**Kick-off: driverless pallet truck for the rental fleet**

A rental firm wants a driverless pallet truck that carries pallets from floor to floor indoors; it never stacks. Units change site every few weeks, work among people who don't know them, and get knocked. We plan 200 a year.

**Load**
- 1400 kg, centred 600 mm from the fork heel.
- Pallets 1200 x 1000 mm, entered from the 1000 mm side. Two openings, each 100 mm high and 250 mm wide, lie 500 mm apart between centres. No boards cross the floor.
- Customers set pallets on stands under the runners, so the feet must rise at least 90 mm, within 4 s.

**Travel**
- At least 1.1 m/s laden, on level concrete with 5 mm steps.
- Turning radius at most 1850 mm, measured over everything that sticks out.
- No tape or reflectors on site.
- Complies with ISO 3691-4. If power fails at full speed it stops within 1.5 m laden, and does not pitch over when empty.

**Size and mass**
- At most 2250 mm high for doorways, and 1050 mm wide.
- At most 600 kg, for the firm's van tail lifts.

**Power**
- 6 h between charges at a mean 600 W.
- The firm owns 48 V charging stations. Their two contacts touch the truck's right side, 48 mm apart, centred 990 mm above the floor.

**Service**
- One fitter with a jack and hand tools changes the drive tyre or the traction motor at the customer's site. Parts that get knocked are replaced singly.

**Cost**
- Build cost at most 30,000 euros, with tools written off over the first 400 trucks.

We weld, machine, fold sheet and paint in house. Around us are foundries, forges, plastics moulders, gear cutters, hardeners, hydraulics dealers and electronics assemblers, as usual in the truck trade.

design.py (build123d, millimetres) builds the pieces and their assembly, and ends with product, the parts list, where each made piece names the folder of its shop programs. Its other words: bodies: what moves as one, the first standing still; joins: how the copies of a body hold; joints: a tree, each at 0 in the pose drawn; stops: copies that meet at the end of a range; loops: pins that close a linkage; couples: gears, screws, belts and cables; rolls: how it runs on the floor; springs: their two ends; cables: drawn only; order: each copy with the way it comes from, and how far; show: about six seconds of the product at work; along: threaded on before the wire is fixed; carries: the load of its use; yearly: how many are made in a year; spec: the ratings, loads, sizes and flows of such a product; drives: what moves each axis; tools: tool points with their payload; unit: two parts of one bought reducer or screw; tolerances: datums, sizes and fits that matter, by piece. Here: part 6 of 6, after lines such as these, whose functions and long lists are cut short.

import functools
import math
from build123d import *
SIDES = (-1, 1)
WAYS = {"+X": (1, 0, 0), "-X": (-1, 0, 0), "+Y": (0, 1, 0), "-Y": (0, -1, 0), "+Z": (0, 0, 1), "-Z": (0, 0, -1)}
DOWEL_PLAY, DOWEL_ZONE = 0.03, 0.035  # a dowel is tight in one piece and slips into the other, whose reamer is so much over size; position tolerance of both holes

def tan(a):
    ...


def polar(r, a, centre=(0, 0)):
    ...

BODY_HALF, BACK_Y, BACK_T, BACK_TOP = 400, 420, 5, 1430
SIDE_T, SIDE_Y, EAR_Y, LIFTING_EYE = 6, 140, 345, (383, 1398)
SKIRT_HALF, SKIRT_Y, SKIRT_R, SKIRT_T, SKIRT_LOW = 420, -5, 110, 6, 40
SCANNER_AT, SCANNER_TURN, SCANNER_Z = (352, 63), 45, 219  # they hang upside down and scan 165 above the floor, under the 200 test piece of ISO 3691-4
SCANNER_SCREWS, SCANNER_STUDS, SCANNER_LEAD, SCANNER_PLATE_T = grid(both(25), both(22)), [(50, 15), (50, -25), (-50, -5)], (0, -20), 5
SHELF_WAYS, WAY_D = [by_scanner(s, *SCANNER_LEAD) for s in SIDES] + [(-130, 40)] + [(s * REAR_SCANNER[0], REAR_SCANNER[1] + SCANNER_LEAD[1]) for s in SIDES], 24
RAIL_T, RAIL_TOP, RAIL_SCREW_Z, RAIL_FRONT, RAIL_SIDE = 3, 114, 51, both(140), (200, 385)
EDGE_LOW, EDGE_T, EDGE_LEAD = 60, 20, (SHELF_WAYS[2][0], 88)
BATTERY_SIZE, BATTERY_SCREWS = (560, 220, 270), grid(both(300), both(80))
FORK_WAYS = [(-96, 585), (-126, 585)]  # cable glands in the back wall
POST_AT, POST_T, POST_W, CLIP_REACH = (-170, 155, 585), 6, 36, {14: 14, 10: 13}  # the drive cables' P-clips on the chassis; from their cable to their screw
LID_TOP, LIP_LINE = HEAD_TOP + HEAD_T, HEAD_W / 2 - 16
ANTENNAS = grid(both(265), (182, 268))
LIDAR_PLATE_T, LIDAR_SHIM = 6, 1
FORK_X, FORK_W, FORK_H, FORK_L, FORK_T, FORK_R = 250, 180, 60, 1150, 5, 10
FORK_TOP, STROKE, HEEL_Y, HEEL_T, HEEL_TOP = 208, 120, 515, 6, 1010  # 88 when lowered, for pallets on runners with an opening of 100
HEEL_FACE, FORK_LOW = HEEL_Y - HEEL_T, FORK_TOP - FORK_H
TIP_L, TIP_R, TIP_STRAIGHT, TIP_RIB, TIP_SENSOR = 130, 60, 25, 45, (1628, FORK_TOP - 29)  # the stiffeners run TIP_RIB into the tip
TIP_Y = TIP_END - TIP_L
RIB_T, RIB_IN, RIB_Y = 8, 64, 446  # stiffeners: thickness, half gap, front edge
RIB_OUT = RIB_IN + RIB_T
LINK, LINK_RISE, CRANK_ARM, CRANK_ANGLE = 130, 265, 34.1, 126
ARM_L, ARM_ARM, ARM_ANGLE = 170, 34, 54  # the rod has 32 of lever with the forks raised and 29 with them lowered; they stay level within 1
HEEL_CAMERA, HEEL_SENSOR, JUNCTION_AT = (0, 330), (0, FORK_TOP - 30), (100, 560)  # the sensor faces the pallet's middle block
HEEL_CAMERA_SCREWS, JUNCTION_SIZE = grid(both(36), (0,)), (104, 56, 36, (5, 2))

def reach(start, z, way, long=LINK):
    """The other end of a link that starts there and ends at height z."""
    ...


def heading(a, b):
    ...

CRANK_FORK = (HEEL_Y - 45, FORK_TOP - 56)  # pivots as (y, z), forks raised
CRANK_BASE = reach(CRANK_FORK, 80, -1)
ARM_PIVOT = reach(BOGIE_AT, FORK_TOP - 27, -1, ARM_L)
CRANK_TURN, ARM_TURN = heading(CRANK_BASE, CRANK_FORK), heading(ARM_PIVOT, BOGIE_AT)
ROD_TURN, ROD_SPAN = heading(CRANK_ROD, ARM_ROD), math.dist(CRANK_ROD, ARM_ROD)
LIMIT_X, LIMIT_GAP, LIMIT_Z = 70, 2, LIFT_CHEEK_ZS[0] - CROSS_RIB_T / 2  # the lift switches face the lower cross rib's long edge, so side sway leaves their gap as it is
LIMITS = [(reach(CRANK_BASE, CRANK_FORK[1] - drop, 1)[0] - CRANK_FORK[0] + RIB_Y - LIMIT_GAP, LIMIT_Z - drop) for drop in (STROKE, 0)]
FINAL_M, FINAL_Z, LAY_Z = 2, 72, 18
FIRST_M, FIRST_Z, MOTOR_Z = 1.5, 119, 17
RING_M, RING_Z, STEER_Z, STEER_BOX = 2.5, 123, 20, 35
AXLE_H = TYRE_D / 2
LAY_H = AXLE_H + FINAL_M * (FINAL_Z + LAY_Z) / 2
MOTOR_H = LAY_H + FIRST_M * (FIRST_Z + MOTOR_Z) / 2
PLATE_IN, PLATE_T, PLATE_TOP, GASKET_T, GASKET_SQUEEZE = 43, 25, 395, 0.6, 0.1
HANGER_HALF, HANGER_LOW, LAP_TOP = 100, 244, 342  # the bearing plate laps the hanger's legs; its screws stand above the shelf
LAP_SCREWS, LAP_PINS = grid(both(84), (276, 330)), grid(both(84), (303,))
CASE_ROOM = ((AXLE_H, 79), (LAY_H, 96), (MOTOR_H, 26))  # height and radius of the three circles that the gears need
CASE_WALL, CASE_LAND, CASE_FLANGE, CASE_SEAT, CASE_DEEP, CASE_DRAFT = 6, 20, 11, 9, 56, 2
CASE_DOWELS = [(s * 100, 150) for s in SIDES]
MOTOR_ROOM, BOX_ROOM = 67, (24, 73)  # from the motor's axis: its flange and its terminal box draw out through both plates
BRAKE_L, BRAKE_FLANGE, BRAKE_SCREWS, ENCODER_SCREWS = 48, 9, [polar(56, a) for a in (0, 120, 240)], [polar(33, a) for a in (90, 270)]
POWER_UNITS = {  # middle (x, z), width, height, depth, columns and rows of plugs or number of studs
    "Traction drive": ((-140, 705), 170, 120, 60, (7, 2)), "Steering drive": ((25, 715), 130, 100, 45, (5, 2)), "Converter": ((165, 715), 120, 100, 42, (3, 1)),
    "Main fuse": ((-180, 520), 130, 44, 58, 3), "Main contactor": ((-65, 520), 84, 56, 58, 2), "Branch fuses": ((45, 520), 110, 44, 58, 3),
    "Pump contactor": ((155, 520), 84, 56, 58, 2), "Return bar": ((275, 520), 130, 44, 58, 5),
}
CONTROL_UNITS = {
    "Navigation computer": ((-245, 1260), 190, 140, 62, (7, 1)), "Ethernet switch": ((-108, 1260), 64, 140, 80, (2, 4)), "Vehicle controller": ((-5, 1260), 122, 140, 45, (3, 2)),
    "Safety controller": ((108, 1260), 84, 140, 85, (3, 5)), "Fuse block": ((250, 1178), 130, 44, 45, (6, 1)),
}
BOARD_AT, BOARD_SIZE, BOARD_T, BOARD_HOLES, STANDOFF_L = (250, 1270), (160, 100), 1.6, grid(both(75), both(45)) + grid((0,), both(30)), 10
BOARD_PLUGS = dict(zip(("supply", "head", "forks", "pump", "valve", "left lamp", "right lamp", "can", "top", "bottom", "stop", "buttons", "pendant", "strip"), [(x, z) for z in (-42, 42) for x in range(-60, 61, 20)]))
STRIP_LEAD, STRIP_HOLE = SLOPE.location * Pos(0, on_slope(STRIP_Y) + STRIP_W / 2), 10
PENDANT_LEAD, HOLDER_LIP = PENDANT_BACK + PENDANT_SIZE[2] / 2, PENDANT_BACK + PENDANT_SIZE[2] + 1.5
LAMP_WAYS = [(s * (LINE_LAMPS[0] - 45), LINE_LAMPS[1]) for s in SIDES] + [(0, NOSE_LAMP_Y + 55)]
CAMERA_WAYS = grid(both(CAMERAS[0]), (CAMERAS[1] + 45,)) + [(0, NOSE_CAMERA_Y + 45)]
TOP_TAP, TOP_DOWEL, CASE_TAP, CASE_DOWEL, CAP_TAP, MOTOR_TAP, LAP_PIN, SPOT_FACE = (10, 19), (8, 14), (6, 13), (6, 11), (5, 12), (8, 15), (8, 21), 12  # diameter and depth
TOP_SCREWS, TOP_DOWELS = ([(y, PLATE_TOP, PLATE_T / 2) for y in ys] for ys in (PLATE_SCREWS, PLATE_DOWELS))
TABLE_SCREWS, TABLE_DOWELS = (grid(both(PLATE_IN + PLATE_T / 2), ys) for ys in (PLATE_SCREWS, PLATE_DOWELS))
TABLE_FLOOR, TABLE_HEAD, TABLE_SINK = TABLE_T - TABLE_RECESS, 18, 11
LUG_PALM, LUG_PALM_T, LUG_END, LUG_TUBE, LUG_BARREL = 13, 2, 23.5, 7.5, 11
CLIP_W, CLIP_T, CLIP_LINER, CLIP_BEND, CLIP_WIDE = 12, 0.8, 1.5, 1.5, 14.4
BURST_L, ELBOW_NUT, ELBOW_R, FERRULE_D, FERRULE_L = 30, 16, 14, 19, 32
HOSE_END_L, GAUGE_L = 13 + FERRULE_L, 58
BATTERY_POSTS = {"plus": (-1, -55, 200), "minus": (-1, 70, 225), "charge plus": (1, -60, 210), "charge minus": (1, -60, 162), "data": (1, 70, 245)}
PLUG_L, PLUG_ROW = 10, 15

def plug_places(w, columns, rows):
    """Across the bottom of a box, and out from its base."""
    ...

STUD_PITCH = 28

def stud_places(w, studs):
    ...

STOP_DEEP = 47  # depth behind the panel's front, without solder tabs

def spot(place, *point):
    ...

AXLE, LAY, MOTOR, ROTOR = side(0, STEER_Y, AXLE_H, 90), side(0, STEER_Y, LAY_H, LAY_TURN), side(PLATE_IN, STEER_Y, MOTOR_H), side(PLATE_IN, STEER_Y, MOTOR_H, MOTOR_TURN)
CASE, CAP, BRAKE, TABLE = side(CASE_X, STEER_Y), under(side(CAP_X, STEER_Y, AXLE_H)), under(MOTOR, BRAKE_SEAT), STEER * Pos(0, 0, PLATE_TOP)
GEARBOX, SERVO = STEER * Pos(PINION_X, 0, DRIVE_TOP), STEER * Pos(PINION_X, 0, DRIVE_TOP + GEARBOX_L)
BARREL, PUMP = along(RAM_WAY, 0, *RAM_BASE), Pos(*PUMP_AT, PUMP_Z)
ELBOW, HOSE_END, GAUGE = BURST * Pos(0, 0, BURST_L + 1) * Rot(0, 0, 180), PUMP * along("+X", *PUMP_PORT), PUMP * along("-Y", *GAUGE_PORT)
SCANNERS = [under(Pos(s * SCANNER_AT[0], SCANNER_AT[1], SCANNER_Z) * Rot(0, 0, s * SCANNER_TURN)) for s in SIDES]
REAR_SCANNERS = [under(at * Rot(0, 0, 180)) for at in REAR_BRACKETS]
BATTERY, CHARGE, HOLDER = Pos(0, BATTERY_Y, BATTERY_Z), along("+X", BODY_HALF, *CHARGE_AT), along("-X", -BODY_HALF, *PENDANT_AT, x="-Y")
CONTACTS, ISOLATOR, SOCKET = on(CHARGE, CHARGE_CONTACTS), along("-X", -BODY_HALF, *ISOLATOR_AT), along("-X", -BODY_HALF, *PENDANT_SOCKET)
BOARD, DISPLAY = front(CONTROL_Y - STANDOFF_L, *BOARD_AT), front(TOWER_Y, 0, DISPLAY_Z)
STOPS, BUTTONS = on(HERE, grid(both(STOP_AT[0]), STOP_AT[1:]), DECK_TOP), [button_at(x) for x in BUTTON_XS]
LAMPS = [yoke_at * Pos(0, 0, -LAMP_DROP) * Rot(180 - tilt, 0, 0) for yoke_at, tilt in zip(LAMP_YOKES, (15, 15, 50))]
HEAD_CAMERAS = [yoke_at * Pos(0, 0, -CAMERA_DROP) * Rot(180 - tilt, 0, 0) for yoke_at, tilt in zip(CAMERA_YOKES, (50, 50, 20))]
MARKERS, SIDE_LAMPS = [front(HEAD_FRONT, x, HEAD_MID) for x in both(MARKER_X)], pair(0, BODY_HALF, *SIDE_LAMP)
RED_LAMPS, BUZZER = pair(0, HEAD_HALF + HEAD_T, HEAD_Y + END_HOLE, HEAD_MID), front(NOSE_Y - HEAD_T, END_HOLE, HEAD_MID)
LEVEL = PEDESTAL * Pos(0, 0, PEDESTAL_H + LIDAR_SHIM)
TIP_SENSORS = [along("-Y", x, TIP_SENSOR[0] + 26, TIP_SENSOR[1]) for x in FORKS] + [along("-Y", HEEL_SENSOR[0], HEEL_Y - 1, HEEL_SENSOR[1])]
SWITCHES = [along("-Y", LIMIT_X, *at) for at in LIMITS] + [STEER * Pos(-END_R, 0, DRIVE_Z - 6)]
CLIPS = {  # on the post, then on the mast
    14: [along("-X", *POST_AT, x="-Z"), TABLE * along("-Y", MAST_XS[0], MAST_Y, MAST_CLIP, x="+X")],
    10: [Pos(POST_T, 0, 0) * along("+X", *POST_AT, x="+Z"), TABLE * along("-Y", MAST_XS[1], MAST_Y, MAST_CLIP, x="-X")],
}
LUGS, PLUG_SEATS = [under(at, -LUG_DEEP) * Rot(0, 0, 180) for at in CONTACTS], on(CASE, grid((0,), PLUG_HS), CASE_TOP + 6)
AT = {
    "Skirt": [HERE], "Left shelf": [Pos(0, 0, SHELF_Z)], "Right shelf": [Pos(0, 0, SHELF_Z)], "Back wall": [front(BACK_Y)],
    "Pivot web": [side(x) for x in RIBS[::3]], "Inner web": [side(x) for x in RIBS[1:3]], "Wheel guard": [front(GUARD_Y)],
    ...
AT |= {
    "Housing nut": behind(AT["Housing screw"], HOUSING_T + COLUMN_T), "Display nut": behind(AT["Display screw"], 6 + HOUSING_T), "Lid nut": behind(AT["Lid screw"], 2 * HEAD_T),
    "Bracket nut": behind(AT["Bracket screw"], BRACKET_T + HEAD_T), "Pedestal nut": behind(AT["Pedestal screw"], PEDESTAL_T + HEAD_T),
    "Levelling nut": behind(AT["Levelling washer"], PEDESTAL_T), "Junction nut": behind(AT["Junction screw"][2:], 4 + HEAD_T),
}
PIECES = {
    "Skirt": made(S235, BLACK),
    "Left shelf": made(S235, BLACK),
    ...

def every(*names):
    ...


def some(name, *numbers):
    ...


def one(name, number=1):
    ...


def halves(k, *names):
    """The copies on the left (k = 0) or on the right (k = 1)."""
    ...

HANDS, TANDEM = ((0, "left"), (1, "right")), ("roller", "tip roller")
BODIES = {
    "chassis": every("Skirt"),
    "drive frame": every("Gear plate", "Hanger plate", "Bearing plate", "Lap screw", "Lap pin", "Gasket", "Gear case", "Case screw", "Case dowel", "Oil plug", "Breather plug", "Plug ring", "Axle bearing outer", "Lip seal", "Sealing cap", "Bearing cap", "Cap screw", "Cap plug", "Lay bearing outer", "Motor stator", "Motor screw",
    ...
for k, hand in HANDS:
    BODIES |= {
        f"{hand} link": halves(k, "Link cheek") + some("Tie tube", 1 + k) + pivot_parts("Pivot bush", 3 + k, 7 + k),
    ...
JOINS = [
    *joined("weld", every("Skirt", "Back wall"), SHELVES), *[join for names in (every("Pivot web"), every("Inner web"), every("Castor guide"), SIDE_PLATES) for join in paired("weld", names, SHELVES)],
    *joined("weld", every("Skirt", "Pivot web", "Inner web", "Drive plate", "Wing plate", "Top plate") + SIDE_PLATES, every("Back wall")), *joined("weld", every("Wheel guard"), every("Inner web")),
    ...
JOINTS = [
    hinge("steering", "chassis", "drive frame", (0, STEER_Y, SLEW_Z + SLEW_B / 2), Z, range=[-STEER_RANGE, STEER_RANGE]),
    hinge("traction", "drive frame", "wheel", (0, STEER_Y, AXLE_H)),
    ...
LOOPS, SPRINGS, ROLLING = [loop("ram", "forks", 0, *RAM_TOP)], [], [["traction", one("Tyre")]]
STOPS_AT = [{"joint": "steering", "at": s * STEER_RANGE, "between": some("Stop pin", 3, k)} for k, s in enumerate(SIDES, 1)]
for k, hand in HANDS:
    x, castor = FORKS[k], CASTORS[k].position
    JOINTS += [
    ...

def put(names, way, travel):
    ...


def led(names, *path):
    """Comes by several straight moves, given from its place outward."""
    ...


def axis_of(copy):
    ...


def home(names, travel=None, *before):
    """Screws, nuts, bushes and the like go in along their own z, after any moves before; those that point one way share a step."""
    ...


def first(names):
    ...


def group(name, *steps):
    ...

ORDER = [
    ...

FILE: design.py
    *[group(f"contact {n}", first(some("Charge contact", n)), put(some("Contact stud", n), "-X", 20)) for n in (1, 2)],
    put("Charge block", "+X", 20), *home("Charge washer", 10), *home("Charge screw"), put(["@contact 1", "@contact 2"], "+X", 50), *home("Contact washer", 35),
    *home(some("Contact nut", 1, 2), 35), *home(some("Contact nut", 3, 4), 30), *home("Cable lug", 25), *home("Spring washer", 20), *home(some("Contact nut", 5, 6), 20), *home(every("Side lamp", "Pendant socket"), 30), *home(some("Stem nut", 1, 2, 3), 20),
    put(every("Isolator body"), "+X", 40), put(some("Panel nut", 9), "-X", 30), put("Isolator knob", "-X", 20),
    group("control panel", first("Control panel"), put(every(*CONTROL_UNITS), "-Y", 30), *home("Control unit screw"), *home("Standoff", 15), put("IO board", "-Y", 20), *home("Board screw")),
    put("Panel spacer", "-Y", 300), put(["@control panel"], "-Y", 300), *home("Panel screw"),
    put("Battery", "-Y", 260), *home("Battery screw"),
    group("deck", first("Deck"), *[put(halves(k, "Stop button body", "Stop button head"), "+Z", 30) for k, _ in HANDS], put("Stop button nut", "-Z", 20), put("Stop button contacts", "-Z", 15)),
    put(["@deck"], "+Z", 130), *home("Deck screw"),
    group("column", first("Column"), *home("Housing nut", 10), put("Tower foot", "-Z", 20), put("Head flange", "+Z", 20)), put(["@column"], "+Z", 80), *home("Foot screw"),
    group("display", first("Display housing"), *home("Display nut", 10), put("Console", "-Y", 20), put("Console cheek", "-Y", 60), *home(every("Button", "Key switch"), 30), *home(some("Panel nut", *range(1, 6)), 50), put("Contact block", [-v for v in axis_of(one("Button"))], 40),
          put(every("Display body", "Display screen"), "-Y", 45), *home("Display screw")),
    group("head", first("Crossbar"), put("Nose", "-Y", 20), *home("Bracket nut", 90), *home("Junction nut", 10),
          *[led(some("Lid nut", *row), (0, 0, -10), Vector(WAYS[way]) * 40, (0, 0, 40)) for row, way in (((1, 3, 5, 7), "+Y"), ((2, 4, 6, 8), "-Y"), ((9, 10), "+X"), ((11, 12), "-X"))],
          put(some("End plate", 1), "-X", 20), put(some("End plate", 2), "+X", 20), put(some("End plate", 3), "-Y", 20), put("Head grommet", "+Z", 80),
          *home(every("Marker lamp", "Red lamp", "Buzzer"), 40), *home(some("Stem nut", 4, 5), 25), *home(some("Panel nut", 6, 7, 8), 35), put(some("Junction box", 2), "+Z", 80), *home(some("Junction screw", 3, 4)),
          put(every("Lamp bracket", "Camera bracket"), "-Z", 20), *home("Bracket screw"), *[put([one("Line lamp", k), one("Line lens", k)], "-Z", 60) for k in (1, 2, 3)], put("Camera", "-Z", 60), *home("Tilt screw")),
    put(["@display"], "-Y", 140), *home("Housing screw"), put(["@head"], "+Z", 120), *home("Head screw"),
    group("lid", first("Head lid"), *home("Pedestal nut", 10), put(some("Lid grommet", 1), "+Z", 20), put("Antenna", "+Z", 25), *home(some("Stem nut", 6, 7, 8, 9), 20)), put(["@lid"], "+Z", 30), *home("Lid screw"),
    group("pedestal", first("Lidar pedestal"), *home("Levelling nut", 10), put(some("Lid grommet", 2), "+Z", 20)), put(["@pedestal"], "+Z", 120), *home("Pedestal screw"), put("Levelling washer", "+Z", 50),
    group("lidar", first(every("Lidar housing", "Lidar window")), put("Lidar plate", "-Z", 15), *home("Lidar screw")), put(["@lidar"], "+Z", 50), *home("Levelling screw"),
    put("Bumper rail", "-Y", 440), *home("Rail screw"), put("Contact edge", "-Y", 450), put("Service cover", "-Y", 30), *home("Cover screw"),
    put("Pendant holder", "-X", 30), *home("Holder screw"), put("Pendant", "+Z", 60), group("hood", first("Hood"), put("Light strip", "+Z", 20)), put(["@hood"], "-Y", 170), *home("Hood sleeve", 10), *home("Hood washer", 10), *home("Hood screw"),
]


# ---------------------------------------------------------------- the product: cables
PLUS, MINUS, MOTOR_LEAD, SIGNAL, DATA, SAFE = "red rubber", "black rubber", "#e8701a rubber", "#55585c rubber", "#2f8f4e rubber", "#d8b81c rubber"
BEND = 3.4  # cable diameters


def plug(name, k, copy=0):
    _, w, h, _, plugs = {**POWER_UNITS, **CONTROL_UNITS, "Junction box": (None, *JUNCTION_SIZE)}[name]
    x, z = plug_places(w, *plugs)[k]
    return spot(AT[name][copy], x, -h / 2 - PLUG_L, z)


def stud(name, k, way):
    """Where a ring terminal leaves that stud."""
    _, w, _, deep, studs = POWER_UNITS[name]
    return spot(AT[name][0], stud_places(w, studs)[k], 0, deep - 7) + Vector(WAYS[way]) * 5


def coil(name):
    return spot(AT[name][0], 0, 33, 15)


def post(name):
    s, y, z = BATTERY_POSTS[name]
    return spot(BATTERY, s * (BATTERY_SIZE[0] / 2 + 12), y, z)


def header(name):
    return spot(BOARD, *BOARD_PLUGS[name], BOARD_T)


def isolator(s):
    return spot(ISOLATOR, s * STUD_PITCH / 2, 0, -SIDE_T - 51) - Vector(0, 0, 5)


def tail(place):
    return spot(place, 0, 0, 52)


def gland(k):
    return spot(AT["Gland"][k], 0, 0, 26)


def in_clip(d, k, by=(0, 0, 0)):
    """The middle of a P-clip's loop, moved by so much."""
    return spot(CLIPS[d][k], 0, 0, d / 2 + CLIP_LINER + CLIP_T) + Vector(by)

def arch(post, mast, top):
    """The service loop: through the post's clip, up, over, and down toward the mast's clip. It stands free between the two."""
    r = (mast.X - post.X) / 2
    return post, (post.X, ARCH_Y, post.Z, ARCH_Y - post.Y - CLIP_WIDE / 2), (post.X, ARCH_Y, top, r), (mast.X, mast.Y, top, r), (mast.X, mast.Y, top - r - 2)


def run(body, d, way):
    """Points along a way of corners. A text moves on from the last: "z640 y350,x20" goes to z = 640, then slants to that y and x; a point's fourth number is its radius."""
    corners, radii, points = [], [], []
    for item in way:
        for move in item.split() if isinstance(item, str) else [item]:
            changed = {m[0]: float(m[1:]) for m in move.split(",")} if isinstance(move, str) else dict(zip("xyzr", move))
            radii.append(changed.get("r", BEND * d))
            corners.append(Vector(*[changed[a] if a in changed else getattr(corners[-1], a.upper()) for a in "xyz"]))
    ways = [(b - a).normalized() for a, b in zip(corners, corners[1:])]
    for p, radius, u, v in zip(corners, radii, ways[:1] + ways, ways + ways[-1:]):
        back = radius * tan(u.get_angle(v) / 2)
        for at, heading_there in ((p - u * back, u), (p + v * back, v)):
            if not points or (at - Vector(points[-1][1])).length > 0.5:
                points.append([body, [round(c, 2) for c in at], [round(c, 4) for c in heading_there]])
    return points


def cable(d, finish, *way, on="chassis", then=None):
    """then: the body beyond a joint, and the way on it; the cable hangs free between the two."""
    return {"d": d, "finish": finish, "through": run(on, d, way) + (run(then[0], d, then[1:]) if then else [])}


MOTOR_BOX, BRAKE_LEAD, ENCODER_LEAD = spot(MOTOR, 0, 71, -38), spot(BRAKE, -3.5, -64, 30), spot(BRAKE, 3.5, -27, BRAKE_L + 12)
ARCH_Y, ARCH_TOPS, OVER_MOTOR = 210, (785, 772), f"z{MOTOR_H + MOTOR_ROOM} x-75 x-100,z{PLATE_TOP - 7}"
POWER_CLIPS, BRAKE_CLIPS, ENCODER_CLIPS = [in_clip(14, k) for k in (0, 1)], *([in_clip(10, 0, (-2.5 * s, 0, 0)), in_clip(10, 1, (0, 2.5 * s, 0))] for s in SIDES)
LOOP_Y, LOOP_Z, FORK_LEAD_X, FORK_LEAD_Z = BACK_Y + 35, FORK_WAYS[0][1] - 70, FORK_X - RIB_OUT - 6.5, FORK_LOW + 15

# Rails
#   48 V: battery, with its own cut-out, isolator, main fuse holder. Its 10 A fuse feeds the converter (1.5 mm2); its 100 A fuse (16 mm2) the main contactor, and that
#       the traction drive (45 A, 120 A for 2 s, 10 mm2) and the branch fuses: 20 A to the steering drive (12 A, 2.5 mm2), 40 A through the pump contactor to the pump (32 A, 6 mm2).
#       The 10 A fuse also feeds both drives' logic inputs, which keep them and their encoders alive and precharge their DC links; the main contactor closes only on charged links.
#       All return by the bus bar; the frame carries no current. The charging contacts go to the battery's own switched port, 60 A, which is dead away from the charger.
#   24 V, 12.5 A: converter, fuse block; from there computer, switch, both controllers and the I/O board, which feeds the head's and the forks' boxes.
#   Brake 24 V, 1.3 A: both poles of the coil pass force-guided contacts of the safety controller, which reads them back; no drive can hold the brake open.
#   Safe 24 V, 1 A: leaves the I/O board's stop plug, passes two force-guided contacts of the safety controller, and comes back as the only feed of the lowering valve and the pump contactor.
#   5 V: each drive feeds its own encoder, and repeats its signals to the safety controller.
# Drivers and inputs
#   Traction motor (3 x 10 mm2) and its encoder: traction drive. Brake: safety controller, which opens it when the drive asks by CAN and nothing has tripped.
#   Steering servo (4 x 1.5 mm2) and its encoder: steering drive.
#   Pressure sensor: vehicle controller. Lifting the rated load takes up to 95 bar at the pump; over 100 it lowers the forks and refuses to travel, and the relief valve opens at 105.
#   Pump contactor, lowering valve, side lamps and light strip: fused, self-protecting outputs of the I/O board. Lift switches, buttons and pendant: its inputs.
#   Line, marker and red lamps and the buzzer: the head's box. Fork tip and heel sensors: the forks' box. Both boxes, the drives and the battery are on CAN.
#   Lidar and cameras: the switch, with power over Ethernet. Display and antennas: the computer. There is no fan.
#   Stop buttons, contact edge, scanners, key, both encoders and the zero switch: the safety controller; the fork tips reach it by CANopen Safety.
#       It picks the scanners' fields by speed and steering angle, and holds the truck to 0.3 m/s forks first and to 1 m/s2 sideways.
# Stopping
#   Any trip opens the safe 24 V at once, so lifting and lowering end, and starts a safe stop 1: the traction drive brakes at 1.8 m/s2 (1.4 laden) under the controller's watch, then the controller takes the torque off and opens the brake's contacts.
#   A stop button or the edge also drops the main contactor then. If the ramp fails, the controller does both at once; if the supply fails, they fall by themselves.
#   The brake's first stage then slows the empty truck at 0.25 g, and its second comes at rest; the rollers would lift at 0.31 g.
# Motor, brake and encoder cables are robot cables for 180 degrees of twist a metre; 580 to 630 mm stand free between their clips, and take the steering's 100 degrees.
# Fixed runs are tied to the walls every 200 mm, and the plates' windows have edge strip; ties and strip are left out
CABLES = [
    cable(13, MINUS, *[spot(HOSE_END, 0, 0, HOSE_END_L + out) for out in (0, 4)], then=("barrel", *[spot(ELBOW, ELBOW_R + FERRULE_L + out, 0, ELBOW_NUT + ELBOW_R) for out in (4, 0)])),  # lift hose DN 6, which bears a radius of 50, in an S of 70
    cable(11, PLUS, post("plus"), "x-343 z850 y216", isolator(-1)),  # battery to isolator
    cable(11, PLUS, isolator(1), "z890 x-340,z860 z815 y160 x-345,y130 y85 z520 x-295 x-240,y61", stud("Main fuse", 0, "-X")),  # isolator to fuse
    cable(11, PLUS, stud("Main fuse", 2, "+X"), stud("Main contactor", 0, "-X")),  # fuse to main contactor
    cable(9, PLUS, stud("Main contactor", 1, "+X"), stud("Branch fuses", 0, "-X")),  # on to the branch fuses
    cable(7, PLUS, stud("Branch fuses", 2, "+X"), stud("Pump contactor", 0, "-X")),  # 40 A to the pump contactor
    cable(14, MOTOR_LEAD, plug("Traction drive", 1), f"x{POWER_CLIPS[0].X},z{POST_AT[2]}", *arch(*POWER_CLIPS, ARCH_TOPS[0]),
          then=("drive frame", POWER_CLIPS[1] + (0, 0, 12), "z455", MOTOR_BOX + (0, 0, 30), MOTOR_BOX)),  # traction motor
    cable(9, PLUS, stud("Main contactor", 1, "+Z"), "z570 y170 x-150 y100 x-80.9", plug("Traction drive", 6)),  # traction drive
    cable(9, MINUS, stud("Return bar", 0, "-Z"), "z480 x80 x25,y90 x-100.6 z575 y100,z610", plug("Traction drive", 5)),  # its return
    cable(11, MINUS, post("minus"), "x-385 y130 z755 x-275 x-245,y125 x317 z630 y61,z545", stud("Return bar", 4, "+Z")),  # battery to bus bar
    cable(5, PLUS, stud("Branch fuses", 1, "+Z"), "z550 y100 z605 x25,z640", plug("Steering drive", 2)),  # steering drive
    cable(5, MINUS, stud("Return bar", 1, "+Z"), "z545 y105 z605 x64.2 z630 y100,z650", plug("Steering drive", 4)),  # its return
    cable(4, MINUS, stud("Return bar", 2, "+Z"), "z545 y100", plug("Converter", 1)),  # converter's return
    cable(4, PLUS, stud("Main fuse", 1, "-Z"), "z480 y100 x110 z535 x135.7,z570", plug("Converter", 0)),  # converter
    cable(7, PLUS, stud("Pump contactor", 1, "+Z"), "z565 y125 z745 x-205 y219", spot(PUMP, 62, -16, 150)),  # pump motor
    cable(7, MINUS, stud("Return bar", 3, "+Z"), "z560 y135 x170 z745 x-195 y251", spot(PUMP, 62, 16, 150)),  # its return
    cable(4, PLUS, stud("Main fuse", 1, "+Z"), "z560 x-179.4,y85,z600", plug("Traction drive", 8)),  # the drives' logic and precharge
    cable(4, PLUS, plug("Traction drive", 13), "z610 x5.4", plug("Steering drive", 6)),
    *[cable(7, finish, spot(lug, LUG_END, 0, LUG_TUBE / 2), f"y{post(name).Y}", post(name)) for finish, lug, name in zip((MINUS, PLUS), LUGS, ("charge minus", "charge plus"))],  # charging contacts
    cable(5, SAFE, plug("Safety controller", 14), f"z1080 y405 z1020 x-110 z{POST_AT[2]} y124 x{BRAKE_CLIPS[0].X}", *arch(*BRAKE_CLIPS, ARCH_TOPS[1]),
          then=("drive frame", BRAKE_CLIPS[1] + (0, 0, 12), OVER_MOTOR, f"x{BRAKE_LEAD.X},y{BRAKE_LEAD.Y}", BRAKE_LEAD)),  # brake
    cable(5, DATA, plug("Traction drive", 2), f"x{ENCODER_CLIPS[0].X},z{POST_AT[2]}", *arch(*ENCODER_CLIPS, ARCH_TOPS[1]),
          then=("drive frame", ENCODER_CLIPS[1] + (0, 0, 12), OVER_MOTOR, f"x{ENCODER_LEAD.X},y{ENCODER_LEAD.Y}", ENCODER_LEAD)),  # traction encoder
    cable(7, MOTOR_LEAD, plug("Steering drive", 3), "z615 y265 x110 x145,z632 x178.8", spot(SERVO, 0, 40, 55)),  # steering servo
    cable(5, DATA, plug("Steering drive", 1), "z650 y105,z630 z605 x50 y130 y150,z610 y260 x178.8 z686", spot(SERVO, 0, 40, 109)),  # its encoder
    cable(7, SIGNAL, plug("Converter", 2), "z610 x274.5 y410 z1065 y382,z1115", plug("Fuse block", 4)),  # 24 V to the fuse block
    cable(5, SAFE, plug("Traction drive", 4), "z615 y140 x-14.2 y100", plug("Steering drive", 0)),  # CAN and safe torque off, from drive to drive
    cable(6, SAFE, plug("Safety controller", 0), "z1110 y405,z1065 z1015 x-199.1 z610 y100", plug("Traction drive", 0)),  # the same, from the controllers
    cable(4, SAFE, plug("Safety controller", 1), "z1095 y410 x-65 z595 y97", coil("Main contactor")),  # main contactor's coil
    cable(5, SAFE, plug("Safety controller", 12), "z1090 y405 z1015 x-199.1 z600 y85", plug("Traction drive", 7)),  # speed and direction
    cable(5, SAFE, plug("Safety controller", 13), "z1085 y405 z1020 x-60 z605 y85 x-14.2", plug("Steering drive", 5)),  # steering angle
    cable(4, SAFE, plug("Safety controller", 7), "z1085 y410 x-70 z590 y210 x-130 z525 y200,z500", tail(SWITCHES[2])),  # steering's zero switch
    cable(4, SAFE, header("stop"), "y338 z1345 x160 z1155 x125.3", plug("Safety controller", 11)),  # safe 24 V for valve and pump
    cable(5, SIGNAL, plug("Fuse block", 5), "z1140 y385,z1120 z1095 x190 z1160 y360,z1200 z1228", header("supply")),  # 24 V to the I/O board
    cable(5, SIGNAL, plug("Fuse block", 0), "z1125 x125.3", plug("Safety controller", 2)),  # to the safety controller
    cable(5, SIGNAL, plug("Fuse block", 1), "z1120 x135 x110,y390 x25 z1145 y382,z1170", plug("Vehicle controller", 2)),  # to the vehicle controller
    cable(5, SIGNAL, plug("Fuse block", 2), "z1115 x135 x110,y390 x-100 z1145 y382,z1170", plug("Ethernet switch", 1)),  # to the switch
    cable(5, SIGNAL, plug("Fuse block", 3), "z1110 x135 x110,y390 x-177.3 z1145 y382,z1170", plug("Navigation computer", 6)),  # to the computer
    cable(4, SAFE, plug("Vehicle controller", 5), "z1165 x90.7", plug("Safety controller", 3)),  # CAN to the safety controller
    cable(4, SIGNAL, plug("Vehicle controller", 1), "z1160 x20 x45,y390 x160 z1312 y360 x190", header("can")),  # CAN to the I/O board
    cable(5, SIGNAL, plug("Vehicle controller", 4), "z1090 y405 x325 z1049 y265", post("data")),  # CAN to the battery
    cable(5, DATA, plug("Vehicle controller", 3), "z1160 x-100", plug("Ethernet switch", 3)),  # Ethernet to the vehicle controller
    cable(5, DATA, plug("Navigation computer", 5), "z1175 y385,z1155 z1095 x-116 z1125 y367,z1160", plug("Ethernet switch", 2)),  # Ethernet to the computer
    cable(5, SAFE, plug("Safety controller", 4), "z1115 y390,z1080 z1020 x-205 z605 y100 x-255 z480", (*SHELF_WAYS[0], 380), spot(SCANNERS[0], *SCANNER_LEAD, 0)),  # scanners
    cable(5, SAFE, plug("Safety controller", 5), "z1095 y410 x265 z610 y125 z515 x255,z490 z440", (*SHELF_WAYS[1], 350), spot(SCANNERS[1], *SCANNER_LEAD, 0)),
    *[cable(4, SAFE, (x, y + 5, SCANNER_Z), "z300", (*SHELF_WAYS[k + 3], 300), spot(REAR_SCANNERS[k], *SCANNER_LEAD, 0)) for k, (x, y) in enumerate(SHELF_WAYS[:2])],  # rear scanners, each through the front one on its side
    cable(4, SAFE, plug("Safety controller", 6), "z1070 y400 z1015 x-205 z600 y95 x-260 z330 y40 x-130 z88", (EDGE_LEAD[0], SKIRT_Y - RAIL_T, EDGE_LEAD[1])),  # contact edge
    cable(5, SAFE, plug("Safety controller", 9), "z1160 y275 x-335", spot(STOPS[0], 0, 0, -STOP_DEEP)),  # stop buttons
    cable(5, SAFE, plug("Safety controller", 8), "z1160 y275 x335", spot(STOPS[1], 0, 0, -STOP_DEEP)),
    cable(4, SAFE, plug("Safety controller", 10), "z1165 y280 x55 z1395.3 x120", spot(BUTTONS[4], 0, 0, -48)),  # key switch
    cable(4, SIGNAL, header("pump"), "y345 x280 z1090 y405 z605 y97 x45", coil("Pump contactor")),  # pump contactor's coil
    cable(4, SIGNAL, header("valve"), "y345 z1210 x275,z1190 z1090 y395 x95 z1015 x-210 z670 y150 x-285", spot(PUMP, 10, -85, 48)),  # lowering valve
    cable(4, SIGNAL, plug("Vehicle controller", 0), f"z1095 y400 z1015 x-215 z680 y150 x-270 y105 x{GAUGE.position.X} z{GAUGE.position.Z}", spot(GAUGE, 0, 0, GAUGE_L)),  # pressure sensor
    cable(4, SIGNAL, header("left lamp"), "y340 x165 y390 z1105 x-335 x-365,y368", spot(SIDE_LAMPS[0], 0, 0, -18)),  # side lamps
    cable(4, SIGNAL, header("right lamp"), "y365 z1200 y368,z1180 z1105", spot(SIDE_LAMPS[1], 0, 0, -18)),
    cable(4, SIGNAL, header("top"), f"y365 z1345 x110 y410 z830 y370,z790 z{LIMITS[1][1]} x{LIMIT_X}", tail(SWITCHES[1])),  # lift switches
    cable(4, SIGNAL, header("bottom"), f"y365 z1350 x115 y410 z710 y380,z680 z{LIMITS[0][1]} x{LIMIT_X}", tail(SWITCHES[0])),
    cable(4, SIGNAL, header("strip"), "y360 z1350 x0 y220 z1295 y75.4", STRIP_LEAD.position),  # light strip
    cable(5, SIGNAL, header("pendant"), "y280 z1155 x-340 z1075 y300,z1040 z1010", spot(SOCKET, 0, 0, -18)),  # pendant's socket
    cable(6, MINUS, spot(HOLDER, 0, 0, PENDANT_LEAD), "z1040 z960,y165,x-428 z770 z715,y200 y265,x-443 z770,y300 z1010", spot(SOCKET, 0, 0, 20)),  # pendant
    cable(5, SIGNAL, header("buttons"), "y355 z1350 x50 y280 z1395.3 y210 x67,y180", spot(BUTTONS[3], 7, 0, -48)),  # buttons
    *[cable(4, SIGNAL, spot(a, 7, 0, -48), spot(a, 7, 0, -66), spot(b, -7, 0, -66), spot(b, -7, 0, -48)) for a, b in zip(BUTTONS, BUTTONS[1:4])],
    cable(6, SIGNAL, header("forks"), "y355 x180 z1165 x125 x100,y360 x-96 z585", gland(0), f"y{LOOP_Y} z{LOOP_Z}", then=("forks", plug("Junction box", 5) - (0, 0, 40), plug("Junction box", 5))),  # forks' box, in a hanging loop
    cable(6, DATA, plug("Ethernet switch", 0), "z1175 x-105,z1145 z1130 y360,z1085 z660 x-126,z620 z585", gland(1), f"y{LOOP_Y} z{LOOP_Z - 12}",
          then=("forks", (86, 482, 470), f"z505 x130 z{HEEL_CAMERA[1]} x100 x70,y{HEEL_FACE - 12}", (HEEL_CAMERA[0] + 46, HEEL_FACE - 12, HEEL_CAMERA[1]))),  # pallet camera, in a loop beside it
    cable(4, SIGNAL, plug("Junction box", 2), f"z450 z380,x{HEEL_SENSOR[0]},y{RIB_Y} z{HEEL_SENSOR[1]}", tail(TIP_SENSORS[2]), on="forks"),  # heel sensor
    *[cable(4, SIGNAL, plug("Junction box", k), f"z{z} x{s * FORK_LEAD_X} z{FORK_LEAD_Z} y{TIP_Y + 10} y{TIP_Y + 46},x{s * (FORK_X - 53)} x{s * FORK_X},z{TIP_SENSOR[1]}", tail(at), on="forks") for s, k, z, at in zip(SIDES, (0, 4), (380, 260), TIP_SENSORS)],  # fork tips
    cable(6, MINUS, plug("Navigation computer", 4), "z1155 y340 y315,z1160 y285 x55 z1520 x0", spot(DISPLAY, 0, -48, -34)),  # display
    cable(6, SIGNAL, header("head"), "y355 z1340 x-50 y295 z1375 y310,z1410 z1740 y242 z1790", plug("Junction box", 2, 1)),  # head's box
    cable(5, DATA, plug("Ethernet switch", 5), "z1160 x-45 y300 z1380 y315,z1410 z1760 x0 y200", spot(LEVEL, 0, 0, LIDAR_PLATE_T)),  # lidar
    cable(5, DATA, plug("Ethernet switch", 4), "z1155 x-40 y300 z1385 y310,z1410 z1720 y285,z1760 z1790 x-190 x-210,z1795 x-235 y220", (*CAMERA_WAYS[0], 1750), spot(HEAD_CAMERAS[0], 0, 0, -24)),  # cameras
    cable(5, DATA, plug("Ethernet switch", 7), "z1150 x-35 y295 z1380 y305,z1405 z1725 y285,z1760 z1790 x190 x210,z1795 x235 y220", (*CAMERA_WAYS[1], 1750), spot(HEAD_CAMERAS[1], 0, 0, -24)),
    cable(5, DATA, plug("Ethernet switch", 6), "z1145 x-30 y295 z1385 y300,z1405 z1735 y280,z1770 z1800 y240 x0,y195 y45", (*CAMERA_WAYS[2], 1755), "z1722", spot(HEAD_CAMERAS[2], 0, -24, 0)),
    cable(3, MINUS, plug("Navigation computer", 0), "z1165 y270 x-25 y300 z1740 y280,z1770 z1790 y182 x-265", (*ANTENNAS[0], LID_TOP - 14)),  # antennas
    cable(3, MINUS, plug("Navigation computer", 1), "z1165 y290 x-35 z1380 y295,z1400 z1725 y280,z1755 z1785 x-105 x-135,y300 x-265 y268", (*ANTENNAS[1], LID_TOP - 14)),
    cable(3, MINUS, plug("Navigation computer", 2), "z1165 y295 x-40 z1730 y275,z1760 z1790 y182 x265", (*ANTENNAS[2], LID_TOP - 14)),
    cable(3, MINUS, plug("Navigation computer", 3), "z1160 x-225 x-200,y390 x-20 y300 z1740 y280,z1770 z1790 x220 x245,y268 x265", (*ANTENNAS[3], LID_TOP - 14)),
    cable(4, MINUS, plug("Junction box", 0, 1), "x-125 z1820 x-360", (*LAMP_WAYS[0], 1700), spot(LAMPS[0], 0, -21, -5)),  # line lamps
    cable(4, MINUS, plug("Junction box", 3, 1), "x-135 x-115,y250 x-55 x-35,z1785 x320 x340,z1790 x360 y215", (*LAMP_WAYS[1], 1700), spot(LAMPS[1], 0, -21, -5)),
    cable(4, MINUS, plug("Junction box", 1, 1), "x-55 x-25,z1805 x-5 y0 x0,y-30 y-73", (*LAMP_WAYS[2], 1746), spot(LAMPS[2], 0, 0, -24)),
    cable(4, SIGNAL, plug("Junction box", 5, 1), "x-125 y175 x-145 x-175,z1790 x-355 x-385,z1812.5 x-405", spot(MARKERS[0], 0, 0, -18)),  # marker lamps
    cable(4, SIGNAL, plug("Junction box", 7, 1), "x-135 x-110,z1795 x-70 x-40,y255 x-30 x-10,z1790 x405 y195 y165,z1812.5", spot(MARKERS[1], 0, 0, -18)),
    cable(4, SIGNAL, plug("Junction box", 9, 1), "x-125 y305 x-320 x-340,z1812.5 x-355 x-390,y280", spot(RED_LAMPS[0], 0, 0, -30)),  # red lamps
    cable(4, SIGNAL, plug("Junction box", 8, 1), "x-120 y305 x320 x340,z1812.5 x355 x390,y280", spot(RED_LAMPS[1], 0, 0, -30)),
    cable(4, SIGNAL, plug("Junction box", 6, 1), "x-45 x-25,z1812.5 x-5 y65 x55", spot(BUZZER, 0, 0, -30)),  # buzzer
]


def dowelled(seat, *bores):
    """A drawing's datums, the face that seats and the first two dowel holes, and the size and position of all its dowel holes."""
    return {"datums": [list(at) for at in (seat, *bores[:2])], "features": [{"at": list(at), "size": "H7", "position": DOWEL_ZONE} for at in bores]}


TOP_BORES = [(y, top - TOP_DOWEL[1] / 2, z) for y, top, z in TOP_DOWELS]
TOLERANCES = {
    "Gear case": dowelled((0, MOTOR_H + CASE_ROOM[2][1] + CASE_WALL, 0), *[(y, z, CASE_FLANGE / 2) for y, z in CASE_DOWELS]),
    "Gear plate": dowelled((0, (AXLE_H + LAY_H) / 2, PLATE_T), *[(y, z, PLATE_T - CASE_DOWEL[1] / 2) for y, z in CASE_DOWELS], *TOP_BORES),
    "Hanger plate": dowelled((LAP_PINS[0][0], LAP_TOP + 10, 0), *[(y, z, LAP_PIN[1] / 2) for y, z in LAP_PINS], *TOP_BORES),
    "Bearing plate": dowelled((LAP_PINS[0][0], HANGER_LOW + 10, PLATE_T), *[(y, z, PLATE_T / 2) for y, z in LAP_PINS]),
    "Turntable": dowelled((PLATE_IN + PLATE_T / 2, 0, 0), *[(x, y, TABLE_FLOOR / 2) for x, y in TABLE_DOWELS]),
}


def lifting(*drops):
    steps = []
    for drop in drops:
        crank = heading(CRANK_BASE, reach(CRANK_BASE, CRANK_FORK[1] - drop, 1))
        eye = polar(CRANK_ARM, crank + 180 - CRANK_ANGLE, CRANK_FORK)
        span = math.dist(eye, ARM_PIVOT)
        arm = heading(eye, ARM_PIVOT) - math.degrees(math.acos((ROD_SPAN**2 - ARM_ARM**2 - span**2) / (2 * ARM_ARM * span))) + ARM_ANGLE
        steps.append({"move": {"lift": -drop, **{f"{hand} bogie": round(ARM_TURN - arm, 1) for _, hand in HANDS}}, "seconds": 0.15, "steady": True})
    return steps


product = {
    "name": "Driverless narrow-aisle pallet truck, 1400 kg",
    "yearly": 200,
    "pieces": {name: piece if "bought" in piece else {"folder": name.lower().replace(" ", "_"), **piece} for name, piece in PIECES.items()},
    "bodies": BODIES,
    "joins": JOINS,
    "joints": JOINTS,
    "loops": LOOPS,
    "stops": STOPS_AT,
    "springs": SPRINGS,
    "couples": [
        {"follows": "layshaft", "drive": "traction", "ratio": -FINAL_Z / LAY_Z, "between": every("Layshaft", "Final gear")},
        {"follows": "traction motor", "drive": "layshaft", "ratio": -FIRST_Z / MOTOR_Z, "between": every("Motor pinion", "First gear")},
        {"follows": "steering pinion", "drive": "steering", "ratio": -RING_Z / STEER_Z, "between": every("Steering pinion", "Turntable")},
        {"follows": "steering motor", "drive": "steering pinion", "ratio": STEER_BOX, "between": every("Gearbox input", "Gearbox output"), "unit": True},
    ],
    "drives": [
        {"joint": "traction", "by": every("Motor stator", "Motor rotor"), "rated": 125, "peak": 300, "speed": 643, "brake": True},  # 5 N m x 28, less losses: 1.29 m/s; starts are ramped at 0.6 m/s2, so only a laden truck draws the peak
        {"joint": "steering", "by": every("Servo stator", "Servo rotor"), "rated": 240, "peak": 288, "speed": 84},  # 1.27 N m x 215.25, less losses; the drive's current is limited to 60% of the servo's peak, for the gearbox
        {"joint": "lift", "by": every("Cylinder barrel", "Cylinder rod"), "rated": 18000, "peak": 19500, "speed": 40, "brake": True},  # 50 mm bore, cut-off at 100 bar and relief at 105, less losses; the flow valve sets the same speed down; it has no brake, the check valve holds
    ],
    "tools": [{"on": one("Fork", 2), "at": [0, HEEL_Y + 600, FORK_TOP], "payload_kg": 1400}],
    "carries": [{"on": every("Fork"), "newtons": 13700}],
    "rolls": {"along": [0, -1, 0], "wheels": ROLLING, "driven_by": "traction"},
    "cables": CABLES,
    "order": ORDER,
    "tolerances": TOLERANCES,
    "show": [
        *lifting(*range(15, STROKE + 1, 15)),
        {"move": {"traction": -420}, "seconds": 1.3},
        *lifting(*range(STROKE - 15, -1, -15)),
        {"move": {"traction": 0}, "seconds": 1.3},
        {"move": {"steering": 90}, "seconds": 0.8},
        {"move": {"steering": -30}, "seconds": 0.9},
        {"move": {"steering": 0}, "seconds": 0.4},
    ],
    "spec": {
        "grams": 530000,
        "volts": 48, "watts": 600, "run_hours": 6,  # the mean draw, from 80% of 4.8 kWh
        "loads": [{"in": one("Cylinder barrel"), "bar": 120}, {"in": one("Gear case"), "bar": 0.3}],  # a jolt on the shut check valve; splash oil and warm air
    },
}
